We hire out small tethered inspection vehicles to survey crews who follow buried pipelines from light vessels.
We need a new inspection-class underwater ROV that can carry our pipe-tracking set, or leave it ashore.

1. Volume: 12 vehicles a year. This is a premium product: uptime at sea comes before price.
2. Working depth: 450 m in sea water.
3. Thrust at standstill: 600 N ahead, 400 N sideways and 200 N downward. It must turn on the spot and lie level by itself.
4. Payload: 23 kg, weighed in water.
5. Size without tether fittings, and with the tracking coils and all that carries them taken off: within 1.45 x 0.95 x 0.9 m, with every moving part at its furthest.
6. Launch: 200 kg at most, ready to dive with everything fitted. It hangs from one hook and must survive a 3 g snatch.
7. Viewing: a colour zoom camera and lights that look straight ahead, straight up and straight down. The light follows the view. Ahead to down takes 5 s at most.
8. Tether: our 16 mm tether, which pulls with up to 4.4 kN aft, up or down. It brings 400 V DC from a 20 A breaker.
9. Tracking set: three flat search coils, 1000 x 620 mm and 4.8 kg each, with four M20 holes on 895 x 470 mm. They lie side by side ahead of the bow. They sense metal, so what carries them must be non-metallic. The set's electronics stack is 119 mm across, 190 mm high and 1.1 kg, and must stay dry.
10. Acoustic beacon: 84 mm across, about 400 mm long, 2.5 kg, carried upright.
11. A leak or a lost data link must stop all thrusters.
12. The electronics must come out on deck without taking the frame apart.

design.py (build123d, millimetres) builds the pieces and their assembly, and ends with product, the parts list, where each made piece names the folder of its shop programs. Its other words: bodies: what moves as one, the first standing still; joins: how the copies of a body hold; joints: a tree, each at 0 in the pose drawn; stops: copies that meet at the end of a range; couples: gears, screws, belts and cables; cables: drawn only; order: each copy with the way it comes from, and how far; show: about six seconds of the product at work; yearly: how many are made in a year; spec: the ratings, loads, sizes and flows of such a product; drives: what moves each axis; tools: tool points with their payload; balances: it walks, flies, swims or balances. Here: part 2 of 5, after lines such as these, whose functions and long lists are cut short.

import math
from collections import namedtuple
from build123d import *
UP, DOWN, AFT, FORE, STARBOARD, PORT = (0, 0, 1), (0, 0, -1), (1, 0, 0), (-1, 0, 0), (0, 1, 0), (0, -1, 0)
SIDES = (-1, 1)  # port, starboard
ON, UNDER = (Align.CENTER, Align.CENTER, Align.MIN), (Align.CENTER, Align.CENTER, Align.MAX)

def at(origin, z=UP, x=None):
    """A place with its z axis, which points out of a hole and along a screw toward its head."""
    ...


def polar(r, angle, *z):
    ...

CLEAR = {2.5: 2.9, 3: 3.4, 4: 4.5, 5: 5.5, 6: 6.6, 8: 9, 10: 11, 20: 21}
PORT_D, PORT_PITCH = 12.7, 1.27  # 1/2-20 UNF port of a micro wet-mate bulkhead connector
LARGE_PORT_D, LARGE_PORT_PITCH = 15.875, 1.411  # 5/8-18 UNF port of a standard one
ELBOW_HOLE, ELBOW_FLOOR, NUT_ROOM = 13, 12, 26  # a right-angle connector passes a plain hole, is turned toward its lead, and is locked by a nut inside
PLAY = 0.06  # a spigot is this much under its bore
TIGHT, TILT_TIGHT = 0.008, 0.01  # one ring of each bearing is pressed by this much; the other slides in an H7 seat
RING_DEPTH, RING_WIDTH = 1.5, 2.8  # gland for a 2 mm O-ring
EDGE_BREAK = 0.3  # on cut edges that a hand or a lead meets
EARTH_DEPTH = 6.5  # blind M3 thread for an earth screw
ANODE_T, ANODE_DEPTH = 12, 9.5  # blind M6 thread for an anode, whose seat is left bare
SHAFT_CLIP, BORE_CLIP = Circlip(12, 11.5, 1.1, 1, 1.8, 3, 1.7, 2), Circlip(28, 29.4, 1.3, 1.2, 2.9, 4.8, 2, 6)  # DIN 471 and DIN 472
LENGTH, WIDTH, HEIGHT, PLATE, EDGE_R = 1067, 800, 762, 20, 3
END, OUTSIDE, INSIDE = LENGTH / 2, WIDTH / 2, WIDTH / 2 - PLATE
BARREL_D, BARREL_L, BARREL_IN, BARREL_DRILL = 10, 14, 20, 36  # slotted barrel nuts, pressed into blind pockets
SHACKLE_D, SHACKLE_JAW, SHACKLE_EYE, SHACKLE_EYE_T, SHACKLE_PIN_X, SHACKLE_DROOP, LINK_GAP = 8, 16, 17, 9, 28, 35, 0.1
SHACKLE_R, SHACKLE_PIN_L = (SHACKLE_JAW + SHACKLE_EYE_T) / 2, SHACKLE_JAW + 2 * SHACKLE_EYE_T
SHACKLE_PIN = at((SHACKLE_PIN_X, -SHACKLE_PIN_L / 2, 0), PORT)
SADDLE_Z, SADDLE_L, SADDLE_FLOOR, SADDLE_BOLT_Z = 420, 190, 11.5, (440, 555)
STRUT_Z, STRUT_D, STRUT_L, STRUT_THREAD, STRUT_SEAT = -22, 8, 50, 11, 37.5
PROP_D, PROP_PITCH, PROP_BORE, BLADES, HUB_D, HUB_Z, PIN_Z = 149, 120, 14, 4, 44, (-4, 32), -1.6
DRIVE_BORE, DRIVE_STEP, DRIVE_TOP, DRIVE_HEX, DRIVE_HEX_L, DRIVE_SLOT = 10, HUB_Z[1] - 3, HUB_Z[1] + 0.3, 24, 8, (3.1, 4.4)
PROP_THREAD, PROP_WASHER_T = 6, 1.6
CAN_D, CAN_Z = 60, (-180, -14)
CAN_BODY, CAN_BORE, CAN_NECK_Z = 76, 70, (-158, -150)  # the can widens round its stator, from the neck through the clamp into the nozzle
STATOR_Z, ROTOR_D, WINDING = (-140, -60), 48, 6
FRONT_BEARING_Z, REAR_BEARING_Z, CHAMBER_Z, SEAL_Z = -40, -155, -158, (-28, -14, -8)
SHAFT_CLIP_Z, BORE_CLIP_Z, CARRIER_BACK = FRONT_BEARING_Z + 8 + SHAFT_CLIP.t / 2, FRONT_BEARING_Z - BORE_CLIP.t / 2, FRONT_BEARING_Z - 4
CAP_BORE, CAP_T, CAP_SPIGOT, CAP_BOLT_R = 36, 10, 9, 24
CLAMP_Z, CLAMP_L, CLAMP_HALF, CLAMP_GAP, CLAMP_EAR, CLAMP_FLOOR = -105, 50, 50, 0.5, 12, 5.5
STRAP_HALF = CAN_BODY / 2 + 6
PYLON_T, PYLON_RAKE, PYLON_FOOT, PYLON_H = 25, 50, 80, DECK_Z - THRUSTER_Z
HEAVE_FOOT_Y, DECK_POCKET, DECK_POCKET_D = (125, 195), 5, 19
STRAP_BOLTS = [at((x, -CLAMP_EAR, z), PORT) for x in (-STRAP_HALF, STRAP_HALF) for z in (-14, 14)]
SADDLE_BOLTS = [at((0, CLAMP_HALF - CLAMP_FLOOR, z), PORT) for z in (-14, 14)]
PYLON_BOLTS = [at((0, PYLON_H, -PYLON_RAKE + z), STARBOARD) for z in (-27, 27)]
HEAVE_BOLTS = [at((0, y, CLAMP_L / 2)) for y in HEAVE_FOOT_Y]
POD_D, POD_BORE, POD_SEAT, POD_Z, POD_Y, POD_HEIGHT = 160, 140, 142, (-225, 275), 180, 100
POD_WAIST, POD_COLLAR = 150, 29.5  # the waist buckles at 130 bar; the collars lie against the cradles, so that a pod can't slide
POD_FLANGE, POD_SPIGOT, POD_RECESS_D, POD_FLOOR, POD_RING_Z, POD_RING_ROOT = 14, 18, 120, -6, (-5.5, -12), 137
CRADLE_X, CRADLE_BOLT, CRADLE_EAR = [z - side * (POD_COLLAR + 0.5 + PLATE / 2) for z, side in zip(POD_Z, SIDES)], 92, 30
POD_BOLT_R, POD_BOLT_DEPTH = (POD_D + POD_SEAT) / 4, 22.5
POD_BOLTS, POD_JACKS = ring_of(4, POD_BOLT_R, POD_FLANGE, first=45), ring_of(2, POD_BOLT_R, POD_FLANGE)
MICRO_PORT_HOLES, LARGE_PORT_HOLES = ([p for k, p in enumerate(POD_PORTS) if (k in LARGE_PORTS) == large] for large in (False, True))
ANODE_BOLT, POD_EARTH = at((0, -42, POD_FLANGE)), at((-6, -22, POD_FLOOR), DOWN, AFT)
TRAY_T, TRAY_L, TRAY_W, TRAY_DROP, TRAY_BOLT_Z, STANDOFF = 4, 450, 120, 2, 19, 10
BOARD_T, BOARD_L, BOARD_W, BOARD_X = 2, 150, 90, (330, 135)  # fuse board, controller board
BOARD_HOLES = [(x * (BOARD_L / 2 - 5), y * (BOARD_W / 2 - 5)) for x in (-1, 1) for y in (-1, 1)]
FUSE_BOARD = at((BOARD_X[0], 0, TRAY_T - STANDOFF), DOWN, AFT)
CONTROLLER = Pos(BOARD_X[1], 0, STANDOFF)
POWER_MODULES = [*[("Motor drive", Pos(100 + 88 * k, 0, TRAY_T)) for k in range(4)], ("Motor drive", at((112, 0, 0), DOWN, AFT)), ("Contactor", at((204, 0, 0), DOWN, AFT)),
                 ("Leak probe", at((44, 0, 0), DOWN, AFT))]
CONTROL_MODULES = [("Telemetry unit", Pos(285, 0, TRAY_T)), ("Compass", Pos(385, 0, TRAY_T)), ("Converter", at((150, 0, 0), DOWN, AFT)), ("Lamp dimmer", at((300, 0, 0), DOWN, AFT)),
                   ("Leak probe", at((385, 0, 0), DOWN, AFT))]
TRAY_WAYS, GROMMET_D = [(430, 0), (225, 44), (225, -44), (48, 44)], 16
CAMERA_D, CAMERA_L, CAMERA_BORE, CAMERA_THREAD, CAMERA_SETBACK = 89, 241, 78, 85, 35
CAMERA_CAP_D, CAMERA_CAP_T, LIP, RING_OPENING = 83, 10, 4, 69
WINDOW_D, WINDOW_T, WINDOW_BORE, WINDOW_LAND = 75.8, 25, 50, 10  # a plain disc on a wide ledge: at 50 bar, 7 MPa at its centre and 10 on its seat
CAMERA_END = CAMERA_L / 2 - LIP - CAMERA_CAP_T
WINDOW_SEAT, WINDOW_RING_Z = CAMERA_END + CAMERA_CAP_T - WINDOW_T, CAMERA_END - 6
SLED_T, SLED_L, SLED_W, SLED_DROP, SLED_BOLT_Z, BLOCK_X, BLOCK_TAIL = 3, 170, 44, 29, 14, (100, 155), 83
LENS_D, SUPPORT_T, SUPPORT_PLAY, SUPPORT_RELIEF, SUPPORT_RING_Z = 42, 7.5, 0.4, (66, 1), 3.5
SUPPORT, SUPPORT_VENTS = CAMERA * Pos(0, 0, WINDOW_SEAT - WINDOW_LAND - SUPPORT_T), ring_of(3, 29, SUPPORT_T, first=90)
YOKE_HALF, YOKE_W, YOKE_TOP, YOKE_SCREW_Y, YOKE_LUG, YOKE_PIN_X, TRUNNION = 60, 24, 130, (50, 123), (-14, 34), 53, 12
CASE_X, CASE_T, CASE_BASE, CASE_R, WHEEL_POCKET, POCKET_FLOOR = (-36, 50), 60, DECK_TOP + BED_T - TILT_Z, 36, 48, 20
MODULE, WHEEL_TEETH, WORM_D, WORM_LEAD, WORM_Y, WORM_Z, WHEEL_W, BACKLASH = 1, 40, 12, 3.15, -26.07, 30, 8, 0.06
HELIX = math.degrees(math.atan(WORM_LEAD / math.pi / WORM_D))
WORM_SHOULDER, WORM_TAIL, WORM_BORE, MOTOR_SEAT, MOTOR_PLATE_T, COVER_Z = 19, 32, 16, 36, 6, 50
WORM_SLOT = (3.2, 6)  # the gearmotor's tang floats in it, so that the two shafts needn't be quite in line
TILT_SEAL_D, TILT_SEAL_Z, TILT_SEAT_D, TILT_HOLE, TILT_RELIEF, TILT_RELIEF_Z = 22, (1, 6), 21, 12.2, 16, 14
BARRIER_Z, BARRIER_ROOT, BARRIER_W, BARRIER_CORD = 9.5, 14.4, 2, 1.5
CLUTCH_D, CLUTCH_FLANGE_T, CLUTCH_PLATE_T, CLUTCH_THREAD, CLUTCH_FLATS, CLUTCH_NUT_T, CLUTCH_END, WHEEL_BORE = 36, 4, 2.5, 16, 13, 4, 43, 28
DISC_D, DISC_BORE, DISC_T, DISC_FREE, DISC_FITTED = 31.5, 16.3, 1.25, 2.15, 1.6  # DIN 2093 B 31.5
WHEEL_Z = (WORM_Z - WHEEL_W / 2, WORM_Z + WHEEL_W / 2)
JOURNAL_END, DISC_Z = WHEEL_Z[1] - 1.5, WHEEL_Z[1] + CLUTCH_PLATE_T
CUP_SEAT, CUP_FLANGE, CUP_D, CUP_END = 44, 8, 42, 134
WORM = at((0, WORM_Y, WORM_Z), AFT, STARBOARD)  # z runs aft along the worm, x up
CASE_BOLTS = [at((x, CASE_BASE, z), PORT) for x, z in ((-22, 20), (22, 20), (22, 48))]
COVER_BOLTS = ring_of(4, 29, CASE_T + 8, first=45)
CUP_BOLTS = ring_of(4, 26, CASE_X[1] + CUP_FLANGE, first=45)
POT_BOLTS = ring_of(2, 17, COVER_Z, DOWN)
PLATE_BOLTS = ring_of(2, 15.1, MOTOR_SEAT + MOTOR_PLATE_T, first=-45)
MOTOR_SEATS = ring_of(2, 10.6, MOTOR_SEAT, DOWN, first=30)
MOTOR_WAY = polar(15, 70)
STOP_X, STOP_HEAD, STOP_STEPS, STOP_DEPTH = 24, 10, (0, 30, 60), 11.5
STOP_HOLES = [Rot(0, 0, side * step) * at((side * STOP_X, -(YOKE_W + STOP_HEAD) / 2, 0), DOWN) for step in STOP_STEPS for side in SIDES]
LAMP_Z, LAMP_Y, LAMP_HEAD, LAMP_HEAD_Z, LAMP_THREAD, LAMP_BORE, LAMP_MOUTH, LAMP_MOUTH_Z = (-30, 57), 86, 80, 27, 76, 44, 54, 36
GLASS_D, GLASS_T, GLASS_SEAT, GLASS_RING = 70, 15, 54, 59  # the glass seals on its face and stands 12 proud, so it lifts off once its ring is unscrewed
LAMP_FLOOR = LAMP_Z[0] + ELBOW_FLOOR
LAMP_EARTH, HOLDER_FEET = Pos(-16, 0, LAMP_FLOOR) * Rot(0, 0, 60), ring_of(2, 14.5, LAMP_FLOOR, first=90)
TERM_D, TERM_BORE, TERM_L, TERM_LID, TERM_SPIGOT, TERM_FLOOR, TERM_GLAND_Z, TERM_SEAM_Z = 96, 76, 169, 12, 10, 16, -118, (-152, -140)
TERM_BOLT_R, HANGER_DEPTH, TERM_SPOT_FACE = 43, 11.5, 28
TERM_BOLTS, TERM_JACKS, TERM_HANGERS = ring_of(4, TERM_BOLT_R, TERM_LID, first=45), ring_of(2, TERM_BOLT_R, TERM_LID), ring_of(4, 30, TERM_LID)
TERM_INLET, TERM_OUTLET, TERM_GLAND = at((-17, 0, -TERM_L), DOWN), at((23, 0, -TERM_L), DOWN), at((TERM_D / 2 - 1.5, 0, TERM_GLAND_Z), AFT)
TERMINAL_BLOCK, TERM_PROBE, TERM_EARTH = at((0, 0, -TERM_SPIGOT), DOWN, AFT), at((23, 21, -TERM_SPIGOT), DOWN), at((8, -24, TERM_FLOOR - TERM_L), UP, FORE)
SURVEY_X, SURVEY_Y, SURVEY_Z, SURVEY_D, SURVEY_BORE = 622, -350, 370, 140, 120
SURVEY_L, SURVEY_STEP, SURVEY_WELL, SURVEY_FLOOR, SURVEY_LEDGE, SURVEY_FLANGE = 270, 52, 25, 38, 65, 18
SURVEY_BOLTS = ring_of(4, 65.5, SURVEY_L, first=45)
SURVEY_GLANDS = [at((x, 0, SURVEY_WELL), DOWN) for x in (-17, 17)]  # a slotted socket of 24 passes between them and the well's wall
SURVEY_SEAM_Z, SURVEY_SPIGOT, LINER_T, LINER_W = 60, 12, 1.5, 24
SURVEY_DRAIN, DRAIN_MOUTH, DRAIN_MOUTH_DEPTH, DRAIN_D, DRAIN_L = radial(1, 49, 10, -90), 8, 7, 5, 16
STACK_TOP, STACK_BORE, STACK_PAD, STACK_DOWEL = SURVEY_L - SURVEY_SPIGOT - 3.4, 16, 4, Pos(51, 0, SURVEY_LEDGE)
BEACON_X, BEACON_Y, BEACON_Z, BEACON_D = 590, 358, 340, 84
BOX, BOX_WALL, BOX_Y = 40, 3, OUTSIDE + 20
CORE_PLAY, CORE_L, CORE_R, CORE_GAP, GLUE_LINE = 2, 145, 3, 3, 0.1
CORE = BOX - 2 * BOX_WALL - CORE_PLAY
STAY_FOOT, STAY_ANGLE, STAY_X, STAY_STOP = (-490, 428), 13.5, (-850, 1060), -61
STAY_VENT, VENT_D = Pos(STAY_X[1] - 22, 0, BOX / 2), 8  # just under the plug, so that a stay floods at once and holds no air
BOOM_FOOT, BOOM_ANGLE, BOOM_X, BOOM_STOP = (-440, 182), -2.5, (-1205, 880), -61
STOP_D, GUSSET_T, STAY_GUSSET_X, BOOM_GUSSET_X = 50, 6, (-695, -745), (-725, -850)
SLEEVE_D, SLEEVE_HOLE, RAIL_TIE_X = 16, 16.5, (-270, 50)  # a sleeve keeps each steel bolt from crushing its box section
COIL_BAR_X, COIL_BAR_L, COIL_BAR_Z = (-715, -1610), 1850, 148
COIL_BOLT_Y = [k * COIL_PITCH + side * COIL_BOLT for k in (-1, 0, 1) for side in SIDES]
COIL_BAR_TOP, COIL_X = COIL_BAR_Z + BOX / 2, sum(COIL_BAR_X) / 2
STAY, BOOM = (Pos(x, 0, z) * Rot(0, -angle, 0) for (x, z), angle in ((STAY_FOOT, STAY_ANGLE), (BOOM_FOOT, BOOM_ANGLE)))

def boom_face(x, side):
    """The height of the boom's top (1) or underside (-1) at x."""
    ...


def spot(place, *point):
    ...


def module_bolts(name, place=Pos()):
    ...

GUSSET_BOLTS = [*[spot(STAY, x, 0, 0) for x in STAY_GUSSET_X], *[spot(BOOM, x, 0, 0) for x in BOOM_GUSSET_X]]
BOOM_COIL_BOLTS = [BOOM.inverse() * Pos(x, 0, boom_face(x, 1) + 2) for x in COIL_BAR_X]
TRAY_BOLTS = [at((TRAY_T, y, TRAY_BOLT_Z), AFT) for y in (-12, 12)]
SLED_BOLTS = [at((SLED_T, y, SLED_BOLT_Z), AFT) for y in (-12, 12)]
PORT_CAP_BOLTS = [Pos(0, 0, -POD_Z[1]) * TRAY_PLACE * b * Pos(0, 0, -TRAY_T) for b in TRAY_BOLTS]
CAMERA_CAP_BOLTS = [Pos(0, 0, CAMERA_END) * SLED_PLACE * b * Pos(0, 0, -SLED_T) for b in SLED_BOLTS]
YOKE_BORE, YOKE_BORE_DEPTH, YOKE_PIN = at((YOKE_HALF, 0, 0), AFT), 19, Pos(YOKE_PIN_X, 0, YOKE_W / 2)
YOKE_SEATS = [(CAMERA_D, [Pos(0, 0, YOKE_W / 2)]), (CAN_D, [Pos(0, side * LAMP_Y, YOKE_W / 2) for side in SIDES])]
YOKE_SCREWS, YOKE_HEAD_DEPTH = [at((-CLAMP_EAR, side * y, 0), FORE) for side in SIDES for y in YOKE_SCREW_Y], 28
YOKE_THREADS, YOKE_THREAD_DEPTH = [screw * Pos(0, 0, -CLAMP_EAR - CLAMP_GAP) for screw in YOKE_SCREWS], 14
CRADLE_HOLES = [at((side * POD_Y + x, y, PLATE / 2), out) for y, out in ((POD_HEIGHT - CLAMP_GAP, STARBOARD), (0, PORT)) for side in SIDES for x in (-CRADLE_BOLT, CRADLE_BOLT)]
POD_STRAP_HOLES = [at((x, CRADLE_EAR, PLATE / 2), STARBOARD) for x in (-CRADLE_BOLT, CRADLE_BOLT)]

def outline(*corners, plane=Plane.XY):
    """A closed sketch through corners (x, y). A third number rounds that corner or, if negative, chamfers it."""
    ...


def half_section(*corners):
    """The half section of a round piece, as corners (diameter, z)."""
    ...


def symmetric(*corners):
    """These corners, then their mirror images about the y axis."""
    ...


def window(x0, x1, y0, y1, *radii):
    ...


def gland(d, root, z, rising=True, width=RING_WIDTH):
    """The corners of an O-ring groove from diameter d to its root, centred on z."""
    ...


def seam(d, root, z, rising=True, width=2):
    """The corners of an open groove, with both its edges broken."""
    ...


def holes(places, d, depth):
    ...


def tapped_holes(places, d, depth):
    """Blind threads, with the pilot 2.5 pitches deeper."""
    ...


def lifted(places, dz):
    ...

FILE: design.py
def make_thruster_shaft():
    loose, tip = DRIVE_BORE - 0.03, HUB_Z[1] + 11
    with BuildPart() as p:
        revolve(half_section(
            (0, REAR_BEARING_Z), (8 + TIGHT, REAR_BEARING_Z, -0.4), (8 + TIGHT, REAR_BEARING_Z + 7), (12, REAR_BEARING_Z + 7), (12, REAR_BEARING_Z + 11), (14, REAR_BEARING_Z + 11, -0.5),
            (14, STATOR_Z[1]), (17, STATOR_Z[1]), (17, FRONT_BEARING_Z), (12 + TIGHT, FRONT_BEARING_Z), *gland(12 + TIGHT, SHAFT_CLIP.groove, SHAFT_CLIP_Z, width=SHAFT_CLIP.width),
            (12 + TIGHT, SEAL_Z[0], -0.3), (10, SEAL_Z[0]), (10, SEAL_Z[2]),
            (loose, SEAL_Z[2] + 1), (loose, DRIVE_STEP, -0.3), (PROP_THREAD, DRIVE_STEP), (PROP_THREAD, tip, -0.6), (0, tip)), Axis.Z)
        holes([at((6, 0, PIN_Z), AFT)], 3, 12)
    return p.part


def drive_sleeve_blank():
    back, collar, hole = HUB_Z[0], HUB_Z[0] + DRIVE_HEX_L, PROP_THREAD + 0.2
    return half_section((DRIVE_BORE, back, -0.3), (DRIVE_HEX + 4, back), (DRIVE_HEX + 4, collar), (PROP_BORE - PLAY, collar), (PROP_BORE - PLAY, DRIVE_TOP, -0.5),
                        (hole, DRIVE_TOP), (hole, DRIVE_STEP), (DRIVE_BORE, DRIVE_STEP))


def make_drive_sleeve():
    with BuildPart() as p:
        revolve(drive_sleeve_blank(), Axis.Z)
        hexagon(DRIVE_HEX, HUB_Z[0], DRIVE_TOP, Mode.INTERSECT)
        with Locations((0, 0, HUB_Z[0])):
            Box(HUB_D, *DRIVE_SLOT, align=ON, mode=Mode.SUBTRACT)  # for the drive pin
    return p.part


def blade_section(r, thickness):
    """A lens, alike for both ways of turning, set to the pitch at radius r."""
    angle = math.degrees(math.atan(PROP_PITCH / (2 * math.pi * r)))
    half, tip = max(0.55 * r, 11) / math.cos(math.radians(angle)), 0.7
    with BuildSketch(Plane.YZ.offset(r)) as s:
        with BuildLine():
            for side in SIDES:
                ThreePointArc((side * half, side * tip), (0, side * thickness / 2), (-side * half, side * tip))
                ThreePointArc((side * half, -side * tip), (side * (half + 0.9 * tip), 0), (side * half, side * tip))
        make_face()
    return s.sketch.rotate(Axis.X, angle).translate((0, 0, 12))


def make_propeller_right():
    with BuildPart() as blade:
        loft([blade_section(r, t) for r, t in ((15, 8), (30, 6.5), (45, 5), (60, 4), (PROP_D / 2 + 1, 3))])
        Cylinder(PROP_D / 2, HUB_D * 2, rotation=(0, 0, 180), mode=Mode.INTERSECT)
    with BuildPart() as p:
        revolve(half_section((PROP_BORE, HUB_Z[0]), (HUB_D, HUB_Z[0], -0.5), (HUB_D, 25, 4), (26, HUB_Z[1]), (PROP_BORE, HUB_Z[1])), Axis.Z)
        with PolarLocations(0, BLADES, 45):
            add(blade.part)
        hexagon(DRIVE_HEX + 0.4, HUB_Z[0], HUB_Z[0] + DRIVE_HEX_L, Mode.SUBTRACT)  # for the drive sleeve
    return p.part


def make_propeller_left():
    with BuildPart() as p:
        add(make_propeller_right())
        mirror(about=Plane.XZ, mode=Mode.REPLACE)
    return p.part


def make_clamp_saddle():
    with BuildPart() as p:
        extrude(outline(*symmetric((CLAMP_HALF, CLAMP_GAP), (CLAMP_HALF, CLAMP_EAR + 4, 3), (15, CLAMP_HALF, 3))), CLAMP_L / 2, both=True)
        Cylinder(CAN_BODY / 2, CLAMP_L, mode=Mode.SUBTRACT)
        holes(lifted(STRAP_BOLTS, -CLAMP_EAR), 5, CLAMP_HALF)
        holes(lifted(SADDLE_BOLTS, 10), 11, 10)
        holes(SADDLE_BOLTS, CLEAR[6], CLAMP_FLOOR)
    return p.part


def make_clamp_strap():
    with BuildPart() as p:
        extrude(outline(*symmetric((CLAMP_HALF, -CLAMP_GAP), (CLAMP_HALF, -CLAMP_EAR - 3, 3), (20, -STRAP_HALF, 10))), CLAMP_L / 2, both=True)
        Cylinder(CAN_BODY / 2, CLAMP_L, mode=Mode.SUBTRACT)
        holes(lifted(STRAP_BOLTS, 15), 9.5, 15)
        holes(STRAP_BOLTS, CLEAR[5], CLAMP_EAR)
    return p.part


def make_pylon():
    foot = -PYLON_RAKE - PYLON_FOOT / 2, -PYLON_RAKE + PYLON_FOOT / 2
    with BuildPart() as p:
        extrude(outline((CLAMP_HALF, -CLAMP_L / 2), (CLAMP_HALF, CLAMP_L / 2), (CLAMP_HALF + 20, CLAMP_L / 2, 20), (PYLON_H - 22, foot[1], 20), (PYLON_H, foot[1]),
                        (PYLON_H, foot[0]), (PYLON_H - 22, foot[0], 20), (CLAMP_HALF + 20, -CLAMP_L / 2, 20), plane=Plane.YZ), PYLON_T / 2, both=True)
        tapped_holes(lifted(SADDLE_BOLTS, -CLAMP_FLOOR), 6, 16.5)
        tapped_holes(PYLON_BOLTS, 8, 17)
    return p.part


def make_heave_pylon():
    tail = HEAVE_FOOT_Y[1] + 15
    with BuildPart() as p:
        extrude(outline((CLAMP_HALF, -CLAMP_L / 2), (CLAMP_HALF, CLAMP_L / 2), (tail, CLAMP_L / 2), (tail, -3, 8), (HEAVE_FOOT_Y[0], -CLAMP_L / 2, 60), plane=Plane.YZ), PYLON_T / 2, both=True)
        tapped_holes(lifted(SADDLE_BOLTS, -CLAMP_FLOOR), 6, 16.5)
        tapped_holes(HEAVE_BOLTS, 8, 17)
    return p.part


# ================================================================ pods
def make_pod_tube():
    a, b = POD_Z
    seat = POD_SPIGOT + 2
    with BuildPart() as p:
        revolve(half_section((POD_SEAT, a, -1), (POD_D, a, -0.5), *gland(POD_D, POD_WAIST, (a + b) / 2, width=b - a - 2 * POD_COLLAR), (POD_D, b, -0.5), (POD_SEAT, b, -1),
                             (POD_SEAT, b - seat), (POD_BORE, b - seat - 2), (POD_BORE, a + seat + 2), (POD_SEAT, a + seat)), Axis.Z)
        for end in POD_ENDS:
            tapped_holes([end * bolt for bolt in lifted(POD_BOLTS, -POD_FLANGE)], 4, POD_BOLT_DEPTH)
    return p.part


POD_ENDS = [Pos(0, 0, POD_Z[1]), Pos(0, 0, POD_Z[0]) * Rot(0, 180, 0)]  # port cap, blank cap


def pod_cap_body():
    spigot = POD_SEAT - 0.1
    revolve(half_section(
        (0, POD_FLANGE), (POD_D, POD_FLANGE, -1.5), (POD_D, 0, -0.5), (spigot, 0), *[c for z in POD_RING_Z for c in gland(spigot, POD_RING_ROOT, z, False, 4)],
        (spigot, -POD_SPIGOT, -1), (POD_RECESS_D, -POD_SPIGOT, -1), (POD_RECESS_D, POD_FLOOR, 2), (0, POD_FLOOR)), Axis.Z)
    holes(POD_BOLTS, CLEAR[4], POD_FLANGE)
    holes(POD_JACKS, 4, POD_FLANGE)


def make_port_cap():
    with BuildPart() as p:
        pod_cap_body()
        holes(MICRO_PORT_HOLES, PORT_D, POD_FLANGE - POD_FLOOR)
        holes(LARGE_PORT_HOLES, LARGE_PORT_D, POD_FLANGE - POD_FLOOR)
        tapped_holes(PORT_CAP_BOLTS, 4, 8.5)
        tapped_holes([POD_EARTH], 3, EARTH_DEPTH)
    return p.part


def make_blank_cap():
    with BuildPart() as p:
        pod_cap_body()
        holes([Pos(0, 0, POD_FLANGE)], PORT_D, POD_FLANGE - POD_FLOOR)
        tapped_holes([ANODE_BOLT], 6, ANODE_DEPTH)
    return p.part


TONGUE_W, TONGUE_L, FLANGE_EDGE = 44, 26, 9


def flange_height(bolts):
    return bolts[0].position.Z + FLANGE_EDGE


def bent_tray(t, length, width, bolts):
    """A flat tray whose tongue is bent up at x = 0, inner radius t."""
    high = flange_height(bolts)
    extrude(outline((0, 0, 2 * t), (TONGUE_L, 0), (TONGUE_L, t), (t, t, t), (t, high), (0, high), plane=Plane.XZ), TONGUE_W / 2, both=True)
    extrude(window(TONGUE_L, length, -width / 2, width / 2, 0, 4, 4, 0), t)
    holes(bolts, CLEAR[4] if t > SLED_T else CLEAR[3], t)


def tray_holes(modules, board):
    """Where a tray is tapped for its units, and where its standoffs are pressed in."""
    return [b.position for name, place in modules for b in module_bolts(name, place)], [spot(board, x, y, 0) for x, y in BOARD_HOLES]


def equipment_tray(modules, board):
    with BuildPart() as p:
        bent_tray(TRAY_T, TRAY_L, TRAY_W, TRAY_BOLTS)
        for points, d in zip(tray_holes(modules, board), (3, 4.2)):
            holes([Pos(q.X, q.Y, TRAY_T) for q in points], d, TRAY_T)
        holes([Pos(x, y, TRAY_T) for x, y in TRAY_WAYS], GROMMET_D, TRAY_T)
    return p.part


def make_power_tray():
    return equipment_tray(POWER_MODULES, FUSE_BOARD)


def make_control_tray():
    return equipment_tray(CONTROL_MODULES, CONTROLLER)


def bare_board():
    with BuildPart() as p:
        Box(BOARD_L, BOARD_W, BOARD_T, align=ON)
        holes([Pos(x, y, BOARD_T) for x, y in BOARD_HOLES], 3.2, BOARD_T)
    return p.part

def make_fuse_board():
    return bare_board()


def make_controller_board():
    return bare_board()


def make_cradle():
    tip, notch = POD_Y + CRADLE_BOLT + 15, POD_Y - CRADLE_BOLT - 15
    with BuildPart() as p:
        extrude(outline(*symmetric((tip, 0), (tip, POD_HEIGHT - CLAMP_GAP, 4), (notch, POD_HEIGHT - CLAMP_GAP, 4), (notch, 40, 12))), PLATE)
        holes([Pos(side * POD_Y, POD_HEIGHT, PLATE) for side in SIDES], POD_WAIST, PLATE)
        tapped_holes(CRADLE_HOLES, 8, 32)
    return p.part


def make_pod_strap():
    tip = CRADLE_BOLT + 15
    with BuildPart() as p:
        extrude(outline(*symmetric((tip, CLAMP_GAP), (tip, CRADLE_EAR, 4), (76, CRADLE_EAR, 6.5), (82, 50, 20), (40, 92, 56))), PLATE)
        holes([Pos(0, 0, PLATE)], POD_WAIST, PLATE)
        holes(POD_STRAP_HOLES, CLEAR[8], CRADLE_EAR)
    return p.part


# ================================================================ camera, tilt unit and lamps
def make_camera_tube():
    seat, land = WINDOW_D + 0.2, WINDOW_SEAT - WINDOW_LAND
    half = ((CAMERA_THREAD, CAMERA_END, -0.6), (CAMERA_THREAD, CAMERA_END - 10), (CAMERA_THREAD - 1.6, CAMERA_END - 10), (CAMERA_THREAD - 1.6, CAMERA_END - 12.5), (CAMERA_D, CAMERA_END - 12.5, -EDGE_BREAK))
    with BuildPart() as p:
        revolve(half_section((CAMERA_BORE, land), (WINDOW_BORE, land), (WINDOW_BORE, WINDOW_SEAT), (seat, WINDOW_SEAT), *gland(seat, seat + 2 * RING_DEPTH, WINDOW_RING_Z), (seat, CAMERA_END, -0.8),
                             *half, *[(d, -z, *c) for d, z, *c in reversed(half)], (CAMERA_BORE, -CAMERA_END, -0.8)), Axis.Z)
    return p.part


def make_camera_port():
    with BuildPart() as p:
        revolve(half_section((0, 0), (WINDOW_D, 0, -1), (WINDOW_D, WINDOW_T, -0.5), (0, WINDOW_T)), Axis.Z)
    return p.part


def make_camera_cap():  # z runs into the tube
    spigot, t, floor = CAMERA_BORE - 0.1, CAMERA_CAP_T, ELBOW_FLOOR - CAMERA_CAP_T
    with BuildPart() as p:
        revolve(half_section((ELBOW_HOLE, -t), (CAMERA_CAP_D, -t, -0.5), (CAMERA_CAP_D, 0), (spigot, 0), *gland(spigot, CAMERA_BORE - 2 * RING_DEPTH, t / 2), (spigot, t, -1),
                             (NUT_ROOM, t), (NUT_ROOM, floor), (ELBOW_HOLE, floor)), Axis.Z)
        tapped_holes(CAMERA_CAP_BOLTS, 3, 7)
    return p.part


RING_THREAD_L = 13


def retaining_ring(outside, thread, opening, length):
    """A threaded ring whose lip bears on z = 0."""
    with BuildPart() as p:
        revolve(half_section((opening, 0), (opening, LIP, -2), (outside, LIP, -1.5), (outside, -length, -0.4), (thread, -length), (thread, RING_THREAD_L - length),
                             (thread - 1.1, RING_THREAD_L - length), (thread - 1.1, 0)), Axis.Z)
    return p.part


CAMERA_RING_L, LAMP_RING_L = CAMERA_CAP_T + 12, GLASS_T + 10


def make_camera_ring():
    return retaining_ring(CAMERA_D, CAMERA_THREAD, RING_OPENING, CAMERA_RING_L)


def make_lamp_ring():
    return retaining_ring(LAMP_HEAD, LAMP_THREAD, LAMP_MOUTH + 6, LAMP_RING_L)


def make_camera_sled():
    with BuildPart() as p:
        bent_tray(SLED_T, SLED_L, SLED_W, SLED_BOLTS)
        holes([Pos(x, 0, SLED_T) for x in BLOCK_X], CLEAR[3], SLED_T)
    return p.part


def make_lens_support():
    """Its vents let the air out from behind the window as that goes in."""
    bore, rim, (relief, depth) = LENS_D + SUPPORT_PLAY, CAMERA_BORE - SUPPORT_PLAY, SUPPORT_RELIEF
    with BuildPart() as p:
        revolve(half_section((bore, 0, -1), (rim, 0, -0.5), *gland(rim, CAMERA_BORE - 2 * RING_DEPTH, SUPPORT_RING_Z), (rim, SUPPORT_T, -0.5), (relief, SUPPORT_T), (relief, SUPPORT_T - depth),
                             (bore, SUPPORT_T - depth), *gland(bore, LENS_D + 2 * RING_DEPTH, SUPPORT_RING_Z, False)), Axis.Z)
        holes(SUPPORT_VENTS, 4, SUPPORT_T)
    return p.part


def yoke_half(side, *middle):
    """Half of the clamp that holds the camera between its two lamps, on that side of x = 0."""
    top = ((36, 52, 12), (36, 104, 20), (18, YOKE_TOP, 3), (CLAMP_GAP, YOKE_TOP))
    extrude(outline(*[(side * x, y, *r) for x, y, *r in (*[(x, -y, *r) for x, y, *r in reversed(top)], *middle, *top)]), YOKE_W / 2, both=True)
    for d, places in YOKE_SEATS:
        holes(places, d, YOKE_W)


def make_camera_clamp():
    """Pinned to the tilt shaft, so that the potentiometer always reads the camera's own angle."""
    low, high = YOKE_LUG
    with BuildPart() as p:
        yoke_half(1, (51, -26, 10), (51, low, 5), (YOKE_HALF, low, 3), (YOKE_HALF, high, 3), (44, high, 5))
        holes([YOKE_BORE], TRUNNION, YOKE_BORE_DEPTH)
        holes([YOKE_PIN], 3, YOKE_W)
        tapped_holes(YOKE_THREADS, 5, YOKE_THREAD_DEPTH)
    return p.part


def make_camera_strap():
    with BuildPart() as p:
        yoke_half(-1, (51, -22, 30), (51, 22, 30))
        holes(lifted(YOKE_SCREWS, YOKE_HEAD_DEPTH), 9.5, YOKE_HEAD_DEPTH)
        holes(YOKE_SCREWS, CLEAR[5], CLAMP_EAR)
    return p.part


def make_tilt_case():
    fore, aft = CASE_X
    with BuildPart() as p:
        extrude(outline((fore, CASE_BASE), (aft, CASE_BASE), (aft, CASE_R, 30), (fore, CASE_R, 15)), CASE_T)
        revolve(half_section((0, 0), (TILT_SEAL_D + 2, 0), (TILT_SEAL_D, TILT_SEAL_Z[0]), (TILT_SEAL_D, TILT_SEAL_Z[1]), (TILT_HOLE, TILT_SEAL_Z[1]),
                             *gland(TILT_HOLE, BARRIER_ROOT, BARRIER_Z, width=BARRIER_W), (TILT_HOLE, TILT_RELIEF_Z, -0.5), (TILT_RELIEF, TILT_RELIEF_Z), (TILT_RELIEF, POCKET_FLOOR - 5), (TILT_SEAT_D, POCKET_FLOOR - 5),
                             (TILT_SEAT_D, POCKET_FLOOR - 0.5), (TILT_SEAT_D + 1, POCKET_FLOOR), (WHEEL_POCKET, POCKET_FLOOR), (WHEEL_POCKET, CASE_T - 1), (WHEEL_POCKET + 2, CASE_T), (0, CASE_T)),
                Axis.Z, mode=Mode.SUBTRACT)
        floor = -WORM_SHOULDER - 5.15
        revolve(WORM * half_section((0, floor - 2), (12, floor - 2), (12, floor), (WORM_BORE, floor), (WORM_BORE, MOTOR_SEAT - 0.5), (WORM_BORE + 1, MOTOR_SEAT), (CUP_SEAT, MOTOR_SEAT),
                                    (CUP_SEAT, aft - 1), (CUP_SEAT + 2, aft), (0, aft)), Axis(WORM.position, AFT), mode=Mode.SUBTRACT)
        holes([WORM * Pos(*MOTOR_WAY, MOTOR_SEAT)], 4, MOTOR_SEAT - 6)
        tapped_holes(lifted(COVER_BOLTS, -8), 4, 9.5)
        tapped_holes([WORM * b for b in lifted(PLATE_BOLTS, -MOTOR_PLATE_T)], 2.5, 5)
        tapped_holes([WORM * b for b in lifted(CUP_BOLTS, -CUP_FLANGE)], 4, 9.5)
        tapped_holes(CASE_BOLTS, 6, 16.5)
        tapped_holes(STOP_HOLES, 6, STOP_DEPTH)
    return p.part


def make_motor_cup():
    """It covers the gearmotor; z runs along the worm."""
    spigot, face, floor = CUP_SEAT - PLAY, CASE_X[1], CUP_END - ELBOW_FLOOR
    with BuildPart() as p:
        revolve(half_section(
            (CAP_BORE, face - CAP_SPIGOT, -0.5), (spigot, face - CAP_SPIGOT, -1), *gland(spigot, CUP_SEAT - 2 * RING_DEPTH, face - CAP_SPIGOT / 2), (spigot, face), (CAN_D, face, -0.5),
            (CAN_D, face + CUP_FLANGE, -0.5), (CUP_D, face + CUP_FLANGE), (CUP_D, CUP_END, -1), (ELBOW_HOLE, CUP_END), (ELBOW_HOLE, floor), (CAP_BORE, floor)), Axis.Z)
        holes(CUP_BOLTS, CLEAR[4], CUP_FLANGE)
    return p.part


def make_tilt_cover():
    """Its bearing takes the 570 N with which the sea pushes the shaft in."""
    spigot = WHEEL_POCKET - PLAY
    with BuildPart() as p:
        revolve(half_section((26 - TIGHT, COVER_Z, -0.5), (spigot, COVER_Z, -1), *gland(spigot, WHEEL_POCKET - 2 * RING_DEPTH, COVER_Z + 5), (spigot, CASE_T), (68, CASE_T, -0.5),
                             (68, CASE_T + 8, -1), (0, CASE_T + 8), (0, COVER_Z + 11), (21, COVER_Z + 11), (21, COVER_Z + 9.2), (26 - TIGHT, COVER_Z + 9.2)), Axis.Z)
        holes(COVER_BOLTS, CLEAR[4], 8)
        tapped_holes(POT_BOLTS, 2.5, 5)
    return p.part


TILT_SHAFT_Z = (-15, COVER_Z + 9)
SHAFT_PIN = at((TRUNNION / 2 + 1, 0, YOKE_PIN_X - YOKE_HALF - 2), AFT)


def make_tilt_shaft():
    """It carries camera and lamps on its free end, with 16 MPa in air. The wheel lies against its flange, and its flats key the clutch plate."""
    (a, b), loose, flange, journal = TILT_SHAFT_Z, TRUNNION - 0.03, WHEEL_Z[0] - CLUTCH_FLANGE_T, WHEEL_BORE - 0.05
    with BuildPart() as p:
        revolve(half_section((0, a), (loose, a, -0.5), (loose, POCKET_FLOOR - 6), (TRUNNION + TILT_TIGHT, POCKET_FLOOR - 5.5), (TRUNNION + TILT_TIGHT, POCKET_FLOOR), (14.5, POCKET_FLOOR), (14.5, flange),
                             (CLUTCH_D, flange, -0.5), (CLUTCH_D, WHEEL_Z[0]), (journal, WHEEL_Z[0]), (journal, JOURNAL_END, -0.5), (CLUTCH_THREAD, JOURNAL_END), (CLUTCH_THREAD, CLUTCH_END, -0.5),
                             (loose, CLUTCH_END), (loose, b - 8, -0.3), (10 - TIGHT, b - 8), (10 - TIGHT, b, -0.4), (0, b)), Axis.Z)
        with Locations(*[(0, side * (CLUTCH_FLATS + 4) / 2, JOURNAL_END) for side in SIDES]):
            Box(CLUTCH_THREAD, 4, CLUTCH_END - JOURNAL_END, align=ON, mode=Mode.SUBTRACT)
        holes([SHAFT_PIN], 3, TRUNNION + 2)
    return p.part


def make_clutch_plate():
    with BuildPart() as p:
        Cylinder(CLUTCH_D / 2, CLUTCH_PLATE_T, align=ON)
        with BuildSketch():
            Circle((CLUTCH_THREAD + 0.4) / 2)
            Rectangle(CLUTCH_D, CLUTCH_FLATS + 0.3, mode=Mode.INTERSECT)
        extrude(amount=CLUTCH_PLATE_T, mode=Mode.SUBTRACT)
    return p.part


def wheel_section():
    """Involute teeth, a tooth on +x."""
    cos = math.cos(math.radians(HELIX))
    r, pressure = MODULE * WHEEL_TEETH / 2 / cos, math.atan(math.tan(math.radians(20)) / cos)
    base, root, tip = r * math.cos(pressure), r - 1.25 * MODULE, r + MODULE
    involute = lambda a: math.tan(a) - a
    half = lambda rho: math.degrees(math.pi / 2 / WHEEL_TEETH - BACKLASH / 2 / r + involute(pressure) - involute(math.acos(min(base / rho, 1))))
    with BuildSketch() as s:
        with BuildLine():
            for middle in (360 * k / WHEEL_TEETH for k in range(WHEEL_TEETH)):
                for side in SIDES:
                    ThreePointArc(*[polar(rho, middle + side * half(rho)) for rho in (root, r, tip)])
                Line(polar(tip, middle - half(tip)), polar(tip, middle + half(tip)))
                Line(polar(root, middle + half(root)), polar(root, middle + 360 / WHEEL_TEETH - half(root)))
        make_face()
    return s.sketch.face(), math.degrees(WHEEL_W * math.tan(math.radians(HELIX)) / r)


def make_worm_wheel():
    """A plain ring, whose two sides are the clutch's friction faces."""
    face, twist = wheel_section()
    with BuildPart() as p:
        add(Solid.extrude_linear_with_rotation(face.rotate(Axis.Z, -twist / 2), (0, 0, 0), (0, 0, WHEEL_W), twist).translate((0, 0, WHEEL_Z[0])))
        revolve(half_section((0, WHEEL_Z[0]), (WHEEL_BORE + 1, WHEEL_Z[0]), (WHEEL_BORE, WHEEL_Z[0] + 0.5), (WHEEL_BORE, WHEEL_Z[1]), (0, WHEEL_Z[1])), Axis.Z, mode=Mode.SUBTRACT)
    return p.part


WORM_ROOT, WORM_TIP, WORM_HALF = WORM_D - 2.5 * MODULE, WORM_D + 2 * MODULE, 11
WORM_GAP = WORM_LEAD / 2 - 2.5 * MODULE * math.tan(math.radians(20))  # the groove's width at its root


def worm_blank():
    neck, foot = WORM_ROOT - 0.3, -WORM_SHOULDER - 5
    return half_section((0, foot), (8 + TIGHT, foot, -0.4), (8 + TIGHT, -WORM_SHOULDER), (neck, -WORM_SHOULDER), (neck, -WORM_HALF), (WORM_TIP, -WORM_HALF, -1), (WORM_TIP, WORM_HALF, -1),
                        (neck, WORM_HALF), (neck, WORM_SHOULDER), (8 + TIGHT, WORM_SHOULDER), (8 + TIGHT, WORM_TAIL, -0.4), (0, WORM_TAIL))


def make_worm():
    rise = (WORM_TIP - WORM_ROOT) / 2 + 0.3
    flank = WORM_GAP / 2 + rise * math.tan(math.radians(20))
    groove = outline((WORM_ROOT / 2, -WORM_GAP / 2), (WORM_ROOT / 2 + rise, -flank), (WORM_ROOT / 2 + rise, flank), (WORM_ROOT / 2, WORM_GAP / 2), plane=Plane.XZ)
    turn = Solid.sweep(groove.face(), Edge.make_helix(WORM_LEAD, WORM_LEAD, WORM_D / 2), is_frenet=True)
    with BuildPart() as p:
        revolve(worm_blank(), Axis.Z)
        for k in range(-5, 4):
            add(turn.translate((0, 0, k * WORM_LEAD)), mode=Mode.SUBTRACT)
        with Locations((0, 0, WORM_TAIL)):
            Box(WORM_D, *WORM_SLOT, align=UNDER, mode=Mode.SUBTRACT)  # for the gearmotor's tang
    return p.part


def make_motor_plate():
    bearing, top = WORM_SHOULDER + 5.05, MOTOR_SEAT + MOTOR_PLATE_T
    with BuildPart() as p:
        revolve(half_section((12, bearing), (WORM_BORE - PLAY, bearing, -0.4), (WORM_BORE - PLAY, MOTOR_SEAT), (CAP_BORE - 0.4, MOTOR_SEAT, -0.4), (CAP_BORE - 0.4, top, -0.4),
                             (7.05, top, -0.3), (7.05, MOTOR_SEAT), (12, MOTOR_SEAT)), Axis.Z)
        holes(PLATE_BOLTS, CLEAR[2.5], MOTOR_PLATE_T)
        holes([Pos(*MOTOR_WAY, top)], 3.5, MOTOR_PLATE_T)
        holes(MOTOR_SEATS, CLEAR[2.5], MOTOR_PLATE_T)
        holes(MOTOR_SEATS, 5, 3)
    return p.part


def lamp_blank():
    (back, front), neck, core = LAMP_Z, GLASS_SEAT + GLASS_T - LAMP_RING_L, LAMP_THREAD - 1.6
    return half_section(
        (ELBOW_HOLE, back), (CAN_D, back, -1), (CAN_D, LAMP_HEAD_Z), (LAMP_HEAD, LAMP_HEAD_Z, -2), (LAMP_HEAD, neck - 0.5), (core, neck - 0.5), (core, neck + 3), (LAMP_THREAD, neck + 3),
        (LAMP_THREAD, front - 3), (core, front - 2.2), (core, front), (GLASS_D + 0.2, front, -0.5), (GLASS_D + 0.2, GLASS_SEAT), (LAMP_MOUTH, GLASS_SEAT), (LAMP_MOUTH, LAMP_MOUTH_Z),
        (LAMP_BORE, LAMP_MOUTH_Z), (LAMP_BORE, LAMP_FLOOR), (ELBOW_HOLE, LAMP_FLOOR))


def make_lamp_body():
    with BuildPart() as p:
        revolve(lamp_blank(), Axis.Z)
        with BuildSketch(Plane.XY.offset(GLASS_SEAT)):
            Circle(GLASS_RING / 2 + RING_WIDTH)
            Circle(GLASS_RING / 2, mode=Mode.SUBTRACT)
        extrude(amount=-RING_DEPTH, mode=Mode.SUBTRACT)
        tapped_holes([LAMP_EARTH, *HOLDER_FEET], 3, EARTH_DEPTH)
    return p.part


# ================================================================ stern
def make_termination_can():
    with BuildPart() as p:
        revolve(half_section((0, -TERM_L), (TERM_D, -TERM_L, -2), *[c for z in TERM_SEAM_Z for c in seam(TERM_D, TERM_D - 2, z)], (TERM_D, 0, -0.5),
                             (TERM_BORE, 0, -1), (TERM_BORE, TERM_FLOOR - TERM_L, 1), (0, TERM_FLOOR - TERM_L)), Axis.Z)
        tapped_holes(lifted(TERM_BOLTS, -TERM_LID), 4, 14.5)
        tapped_holes([TERM_EARTH], 3, EARTH_DEPTH)
        holes([TERM_INLET], 20, TERM_FLOOR)
        holes([TERM_OUTLET], LARGE_PORT_D, TERM_FLOOR)
        holes(lifted([TERM_GLAND], 2), TERM_SPOT_FACE, 2)
        holes([TERM_GLAND], 16, 11)
    return p.part


def make_termination_lid():
    spigot = TERM_BORE - PLAY
    with BuildPart() as p:
        revolve(half_section((0, TERM_LID), (TERM_D, TERM_LID, -0.5), (TERM_D, 0, -0.5), (spigot, 0), *gland(spigot, TERM_BORE - 2 * RING_DEPTH, -TERM_SPIGOT / 2, False),
                             (spigot, -TERM_SPIGOT, -1), (0, -TERM_SPIGOT)), Axis.Z)
        holes(TERM_BOLTS, CLEAR[4], TERM_LID)
        holes(TERM_JACKS, 4, TERM_LID)
        tapped_holes(TERM_HANGERS, 6, HANGER_DEPTH)
        tapped_holes([*module_bolts("Terminal block", TERMINAL_BLOCK), TERM_PROBE], 3, EARTH_DEPTH)
    return p.part


def make_survey_housing():
    with BuildPart() as p:
        revolve(half_section(
            (0, SURVEY_WELL), (70, SURVEY_WELL, 1), (70, 0, -1), (92, 0, 3), (114, 16, 12), (114, SURVEY_STEP - 6), (SURVEY_D, SURVEY_STEP - 6, 8),
            *seam(SURVEY_D, SURVEY_D - 2, SURVEY_SEAM_Z), (SURVEY_D, SURVEY_L, -0.5), (SURVEY_BORE, SURVEY_L, -1), (SURVEY_BORE, SURVEY_LEDGE), (84, SURVEY_LEDGE), (84, SURVEY_FLOOR, 1), (0, SURVEY_FLOOR)), Axis.Z)
        tapped_holes(SURVEY_BOLTS, 4, 8.5)
        holes(SURVEY_GLANDS, 12, SURVEY_FLOOR - SURVEY_WELL)
        holes(lifted(SURVEY_DRAIN, DRAIN_MOUTH_DEPTH), DRAIN_MOUTH, DRAIN_MOUTH_DEPTH)
        holes(SURVEY_DRAIN, DRAIN_D, DRAIN_L)
        holes([STACK_DOWEL], 4, 6)
    return p.part


def make_survey_cap():
    spigot, rim = SURVEY_BORE - 0.1, SURVEY_D + 6
    with BuildPart() as p:
        revolve(half_section(
            (0, 40), (118, 40, 6), *seam(118, 114, 28, False, 3), (118, SURVEY_FLANGE), (rim, SURVEY_FLANGE, 3), *seam(rim, rim - 3, SURVEY_FLANGE / 2, False, 3), (rim, 0, -1), (spigot, 0),
            *gland(spigot, SURVEY_BORE - 2 * RING_DEPTH, -SURVEY_SPIGOT / 2, False), (spigot, -SURVEY_SPIGOT, -1), (96, -SURVEY_SPIGOT, -1), (96, 24, 2), (0, 24)), Axis.Z)
        holes(lifted(SURVEY_BOLTS, SURVEY_FLANGE - SURVEY_L), CLEAR[4], SURVEY_FLANGE)
    return p.part


def saddle_bolts(side):
    return [at((SADDLE_FLOOR, side * (OUTSIDE - PLATE / 2), z - SADDLE_Z), AFT) for z in SADDLE_BOLT_Z]


SURVEY_SEAT, BEACON_SEAT = (SURVEY_X, SURVEY_Y, SURVEY_D, 58, 36), (BEACON_X, BEACON_Y, BEACON_D, 46, 28)  # centre, diameter; the saddle's width and height


def instrument_saddle(x, y, d, width, height):
    """A block on the stern post, hollowed for a cylinder of diameter d at (x, y)."""
    side = math.copysign(1, y)
    with BuildPart() as p:
        extrude(window(0, height, side * OUTSIDE, side * (OUTSIDE - width), 0), SADDLE_L)
        holes([Pos(x - END, y, SADDLE_L)], d, SADDLE_L)
        holes(lifted(saddle_bolts(side), height), 11, height)
        holes(saddle_bolts(side), CLEAR[6], SADDLE_FLOOR)
    return p.part


def make_survey_saddle():
    return instrument_saddle(*SURVEY_SEAT)


def make_beacon_saddle():
    return instrument_saddle(*BEACON_SEAT)


# ================================================================ array: glass-fibre box sections
def box_section(x0, x1, cross_holes=()):
    with BuildSketch(Plane.YZ.offset(x0)) as s:
        RectangleRounded(BOX, BOX, 2)
        Rectangle(BOX - 2 * BOX_WALL, BOX - 2 * BOX_WALL, mode=Mode.SUBTRACT)
    extrude(s.sketch, x1 - x0)
    if cross_holes:
        holes(box_bolts(cross_holes), SLEEVE_HOLE, BOX)


def box_bolts(xs):
    return [at((x, -BOX / 2, 0), PORT) for x in xs]


STAY_HOLES, BOOM_HOLES = (0, STAY_STOP, *STAY_GUSSET_X), (0, BOOM_STOP, *BOOM_GUSSET_X)
STAY_BEVEL = [spot(STAY.inverse(), x, 0, boom_face(x, 1)) for x in (-1400, -1180)]  # the stay's end lies on the boom
COIL_BAR_HOLES = [Pos(y, 0, BOX / 2) for y in COIL_BOLT_Y]


def make_stay():
    a, b = STAY_BEVEL
    with BuildPart() as p:
        box_section(*STAY_X, STAY_HOLES)
        holes([STAY_VENT], VENT_D, BOX / 2)
        extrude(outline((a.X, a.Z), (b.X, b.Z), (a.X, b.Z), plane=Plane.XZ), BOX, both=True, mode=Mode.SUBTRACT)
    return p.part


def make_boom():
    with BuildPart() as p:
        box_section(*BOOM_X, BOOM_HOLES)
        holes(BOOM_COIL_BOLTS, CLEAR[20], BOX + 4)
    return p.part


def make_coil_bar():
    with BuildPart() as p:
        box_section(-COIL_BAR_L / 2, COIL_BAR_L / 2)
        holes(COIL_BAR_HOLES, CLEAR[20], BOX)
    return p.part


def make_bar_core():
    with BuildPart() as p:
        with BuildSketch(Plane.YZ):
            RectangleRounded(CORE, CORE, CORE_R)
        extrude(amount=CORE_L / 2, both=True)
    return p.part


def make_gusset():
    corners = [spot(STAY, STAY_GUSSET_X[0] + 22, 0, 19), spot(BOOM, BOOM_GUSSET_X[1] - 22, 0, 19), spot(BOOM, BOOM_GUSSET_X[1] - 22, 0, -19), spot(BOOM, BOOM_GUSSET_X[0] + 22, 0, -19)]
    with BuildPart() as p:
        extrude(outline(*[(c.X, c.Z, 8) for c in corners]), GUSSET_T)
        holes([Pos(b.X, b.Z, GUSSET_T) for b in GUSSET_BOLTS], CLEAR[10], GUSSET_T)
    return p.part


def make_post_stop():
    with BuildPart() as p:
        revolve(half_section((CLEAR[10], 0), (STOP_D, 0, -1), (STOP_D, PLATE, -1), (CLEAR[10], PLATE)), Axis.Z)
    return p.part


def wedge(height):
    """A block whose top has the boom's slope."""
    rise = BOX / 2 * math.tan(math.radians(BOOM_ANGLE))
    with BuildPart() as p:
        extrude(outline((-BOX / 2, 0), (BOX / 2, 0), (BOX / 2, height + rise), (-BOX / 2, height - rise), plane=Plane.XZ), BOX / 2, both=True)
        holes([Pos(0, 0, height + 2)], CLEAR[20], height + 2)
    return p.part


SPACER_HEIGHTS = [boom_face(x, -1) - COIL_BAR_TOP for x in COIL_BAR_X]
TAPER_PAD = SPACER_HEIGHTS[0]


def make_taper_pad():
    return wedge(TAPER_PAD)


def make_boom_spacer():
    return wedge(SPACER_HEIGHTS[1])


# ================================================================ bought parts
def turned(*corners):
    with BuildPart() as p:
        revolve(half_section(*corners), Axis.Z)
    return p.part


def sleeve(bore, d, z0, z1):
    return turned((bore, z0), (d, z0), (d, z1), (bore, z1))


def hexagon(across, z0, z1, mode=Mode.ADD):
    with BuildSketch(Plane.XY.offset(z0)) as s:
        RegularPolygon(across / 2, 6, major_radius=False)
    extrude(s.sketch, z1 - z0, mode=mode)


def shank(d, length):
    return (0, -length), (d, -length, -0.1 * d), (d, 0)


def make_cap_screw(d, length):
    head, key = {2.5: (4.5, 2), 3: (5.5, 2.5), 4: (7, 3), 5: (8.5, 4), 6: (10, 5), 8: (13, 6), 10: (16, 8)}[d]
    with BuildPart() as p:
        revolve(half_section(*shank(d, length), (head, 0), (head, d, -0.1 * d), (0, d)), Axis.Z)
        hexagon(key, 0.45 * d, d, Mode.SUBTRACT)
    return p.part


def make_button_screw(d, length, flange=0):
    head, high, key = {3: (5.7, 1.65, 2), 4: (7.6, 2.2, 2.5), 5: (9.5, 2.75, 3), 6: (10.5, 3.3, 4), 8: (14, 4.4, 5)}[d]
    rim = ((flange, 0), (flange, 1), (head, 1)) if flange else ((head, 0), (head, 0.2 * high))
    with BuildPart() as p:
        revolve(half_section(*shank(d, length), *rim, (0.8 * head, 0.75 * high), (1.3 * key, high), (0, high)), Axis.Z)
        hexagon(key, 0.4 * high, high, Mode.SUBTRACT)
    return p.part


HEXAGONS = {6: (10, 6.6, 14), 8: (13, 8, 17), 10: (15, 10, 21), 20: (30, 13, 30)}  # across flats, height, flange


def make_hex_bolt(d, length):
    across, high, flange = HEXAGONS[d]
    with BuildPart() as p:
        revolve(half_section(*shank(d, length), (flange - 0.2, 0), (flange - 0.2, 1.5), (0, 1.5)), Axis.Z)
        hexagon(across, 1.5, high)
    return p.part


def make_hex_nut(d, high):
    across, _, flange = HEXAGONS[d]
    with BuildPart() as p:
        Cylinder(flange / 2 - 0.1, 1.5, align=ON)
        hexagon(across, 1.5, high)
        Cylinder(d / 2, high, align=ON, mode=Mode.SUBTRACT)
    return p.part


def make_lock_nut():
    with BuildPart() as p:
        hexagon(10, 0, 5.2)
        revolve(half_section((0, 5.2), (9.4, 5.2), (9.4, 7, 0.8), (0, 7)), Axis.Z)
        Cylinder(PROP_THREAD / 2, 7, align=ON, mode=Mode.SUBTRACT)
    return p.part


def make_thin_nut(d, across, high):
    with BuildPart() as p:
        hexagon(across, 0, high)
        Cylinder(d / 2, high, align=ON, mode=Mode.SUBTRACT)
    return p.part


def make_disc_spring():
    return turned((DISC_BORE, DISC_FITTED - DISC_T), (DISC_D, 0), (DISC_D, DISC_T), (DISC_BORE, DISC_FITTED))

def make_circlip(clip):
    """As it lies on its groove's floor. Its taper is left out"""
    out = 1 if clip.groove < clip.seat else -1
    eye_r = (clip.groove + out * clip.lug) / 2
    eye_angle, lug_angle = (math.degrees((clip.gap / 2 + lugs * clip.lug) / eye_r) for lugs in (0.5, 1))

    def band(high):
        return half_section((clip.groove, -clip.t / 2), (clip.groove + 2 * out * high, -clip.t / 2), (clip.groove + 2 * out * high, clip.t / 2), (clip.groove, clip.t / 2))

    with BuildPart() as p:
        revolve(band(clip.beam), Axis.Z)
        revolve(Rot(0, 0, -lug_angle) * band(clip.lug), Axis.Z, 2 * lug_angle)
        Box(clip.seat, clip.gap, clip.t, align=(Align.MIN, Align.CENTER, Align.CENTER), mode=Mode.SUBTRACT)
        with Locations(*[polar(eye_r, side * eye_angle, 0) for side in SIDES]):
            Cylinder(clip.eye / 2, clip.t, mode=Mode.SUBTRACT)
    return p.part


def make_spring_pin(d, length, wall):
    """As its hole squeezes it."""
    with BuildPart() as p:
        revolve(half_section((d - 2 * wall, 0), (d, 0, -wall / 2), (d, length, -wall / 2), (d - 2 * wall, length)), Axis.Z)
        Box(d, wall / 2, length, align=(Align.MIN, Align.CENTER, Align.MIN), mode=Mode.SUBTRACT)
    return p.part


def make_barrel_nut():
    with BuildPart() as p:
        Cylinder(BARREL_D / 2, BARREL_L)
        Cylinder(3, BARREL_D + 1, rotation=(90, 0, 0), mode=Mode.SUBTRACT)
        with Locations((0, 0, BARREL_L / 2)):
            Box(1.5, BARREL_D + 1, 2, align=UNDER, mode=Mode.SUBTRACT)  # the slot lies along the thread
    return p.part


def make_shoulder_screw():
    with BuildPart() as p:
        revolve(half_section((0, -STRUT_L - STRUT_THREAD), (6, -STRUT_L - STRUT_THREAD, -0.6), (6, -STRUT_L), (STRUT_D, -STRUT_L), (STRUT_D, 0), (13, 0), (13, 5.5, -0.5), (0, 5.5)), Axis.Z)
        hexagon(4, 2.2, 5.5, Mode.SUBTRACT)
    return p.part


def make_eye_bolt(eye):
    """Its ring turns on its screw into the plane of the pull. Drawn as one"""
    with BuildPart() as p:
        revolve(half_section(*shank(eye.thread, eye.length), (eye.base, 0), (eye.base, eye.bar / 2), (eye.base - eye.bar, eye.bar - 2), (0, eye.bar - 2)), Axis.Z)
        with Locations(at((0, 0, eye.centre), STARBOARD)):
            Torus((eye.bore + eye.bar) / 2, eye.bar / 2)
    return p.part


def make_shackle():
    """Its crown bends round the origin, and its legs run along x."""
    x, r = SHACKLE_PIN_X, SHACKLE_R
    with BuildPart() as p:
        with BuildLine() as bow:
            Line((x, -r), (0, -r))
            ThreePointArc((0, -r), (-r, 0), (0, r))
            Line((0, r), (x, r))
        with BuildSketch(Plane(at((x, -r, 0), AFT))):
            Circle(SHACKLE_D / 2)
        sweep(path=bow.wire())
        with Locations(*[at((x, side * r, 0), PORT) for side in SIDES]):
            Cylinder(SHACKLE_EYE / 2, SHACKLE_EYE_T)
        holes([SHACKLE_PIN], SHACKLE_D, SHACKLE_PIN_L)
        holes([SHACKLE_PIN], CLEAR[SHACKLE_D] - 0.6, SHACKLE_EYE_T)
    return p.part


def make_shackle_pin():
    """A wire through its head keeps it from turning out."""
    with BuildPart() as p:
        revolve(half_section(*shank(SHACKLE_D, SHACKLE_PIN_L), (12, 0), (12, 2, -0.5), (0, 2)), Axis.Z)
        extrude(outline(*symmetric((5, 2), (5, 11, 4)), plane=Plane.XZ), 1.5, both=True)
        holes([at((0, 1.5, 7), STARBOARD)], 3, 3)
    return p.part


def make_o_ring(bore, cord=2):
    with BuildPart() as p:
        Torus((bore + cord) / 2, cord / 2)
    return p.part


BEARINGS = {"6001": (12, 28, 8), "6000": (10, 26, 8), "608": (8, 22, 7), "6801": (12, 21, 5), "688": (8, 16, 5)}


def make_bearing(name):
    """Inner and outer ring."""
    bore, d, width = BEARINGS[name]
    race = bore + 0.32 * (d - bore)
    return (turned((bore, 0, -0.3), (race, 0), (race, width), (bore, width, -0.3)), turned((race + 0.6, 0), (d, 0, -0.3), (d, width, -0.3), (race + 0.6, width)))


def make_stator():
    a, b = STATOR_Z
    return turned((ROTOR_D + 1, a), (ROTOR_D + 2, a), (ROTOR_D + 2, a - WINDING, 2), (CAN_BORE - 4, a - WINDING, 3), (CAN_BORE - 4, a), (CAN_BORE - 0.05, a), (CAN_BORE - 0.05, b),
                  (CAN_BORE - 4, b), (CAN_BORE - 4, b + WINDING, 3), (ROTOR_D + 2, b + WINDING, 2), (ROTOR_D + 2, b), (ROTOR_D + 1, b))


def port_fitting(across, high, d=PORT_D, length=12, tail=0):
    """A hexagon on z = 0, with its thread and its tail of wires below."""
    hexagon(across, 0, high)
    Cylinder(d / 2, length, align=UNDER)
    if tail:
        Cylinder(4.5, tail, align=UNDER)


TAIL, TAIL_D, KEY_PIN = 26, 9, 0.6
ELBOW_AXIS, ELBOW_HALF, ELBOW_FACE, ELBOW_TIP, ELBOW_STEM, PLUG_FACE, PLUG_TIP = -12, 11, 15, 55, 19, 26, 70
WAYS = {"Coil": 2, "Lamp": 3, "Motor": 4, "Tilt": 5, "Camera": 6, "Tracker": 7, "Data": 8, "Feed": 6, "Link": 10}
ELBOW_PINS = {"Motor": (4.4, 2.4), "Tilt": (3.8, 1.8), "Camera": (3.2, 1.6), "Lamp": (6, 3)}  # pitch, diameter
LARGE_KINDS = ("Feed", "Link")  # these carry the 400 V supply


def shell(kind):
    """Thread, hexagon, barrel, locking sleeve and contact."""
    return (LARGE_PORT_D, 27, 25, 35.5, 3) if kind in LARGE_KINDS else (PORT_D, 19, 15.5, 22, 2)


def keyed_tail(end, length, mode=Mode.ADD):
    """The header that takes an inner plug."""
    with BuildSketch(Plane(end)) as s:
        Circle(TAIL_D / 2)
        with Locations((-1, 0)):
            Rectangle(TAIL_D, TAIL_D + 1, mode=Mode.INTERSECT)
    extrude(s.sketch, -length, mode=mode)


def make_inner_plug():
    with BuildPart() as p:
        revolve(half_section((0, -6), (TAIL_D + 3, -6, -0.5), (TAIL_D + 3, 3, -0.5), (0, 3)), Axis.Z)
        keyed_tail(Pos(), 6, Mode.SUBTRACT)
    return p.part


def elbow_pins(kind, mode):
    pitch, d = ELBOW_PINS[kind]
    for k in range(WAYS[kind]):
        with Locations(at(((k - (WAYS[kind] - 1) / 2) * pitch, ELBOW_FACE, ELBOW_AXIS), STARBOARD)):
            Cylinder((d + KEY_PIN * (k == 0)) / 2, 18, align=ON, mode=mode)


def make_elbow_connector(kind):
    """Right-angle bulkhead connector: its stem points to +z, its pins to +y."""
    with BuildPart() as p:
        revolve(half_section((0, -5), (29, -5, -1), (29, 0), (PORT_D, 0), (PORT_D, ELBOW_STEM, -0.6), (0, ELBOW_STEM)), Axis.Z)
        keyed_tail(Pos(0, 0, TAIL), TAIL - ELBOW_STEM)
        extrude(outline(*symmetric((ELBOW_HALF, -ELBOW_HALF, ELBOW_HALF - 0.1), (ELBOW_HALF, ELBOW_FACE)), plane=Plane.XY.offset(-18)), 13)
        elbow_pins(kind, Mode.ADD)
    return p.part


def elbow_outline(start, grow=0):
    return outline(*symmetric((ELBOW_HALF + grow, *start), (ELBOW_HALF + grow, 40, 5), (6 + grow, ELBOW_TIP)), plane=Plane.XY.offset(ELBOW_AXIS))


def make_elbow_plug(kind):
    with BuildPart() as p:
        extrude(elbow_outline((ELBOW_FACE,)), 6, both=True)
        elbow_pins(kind, Mode.SUBTRACT)
    return p.part
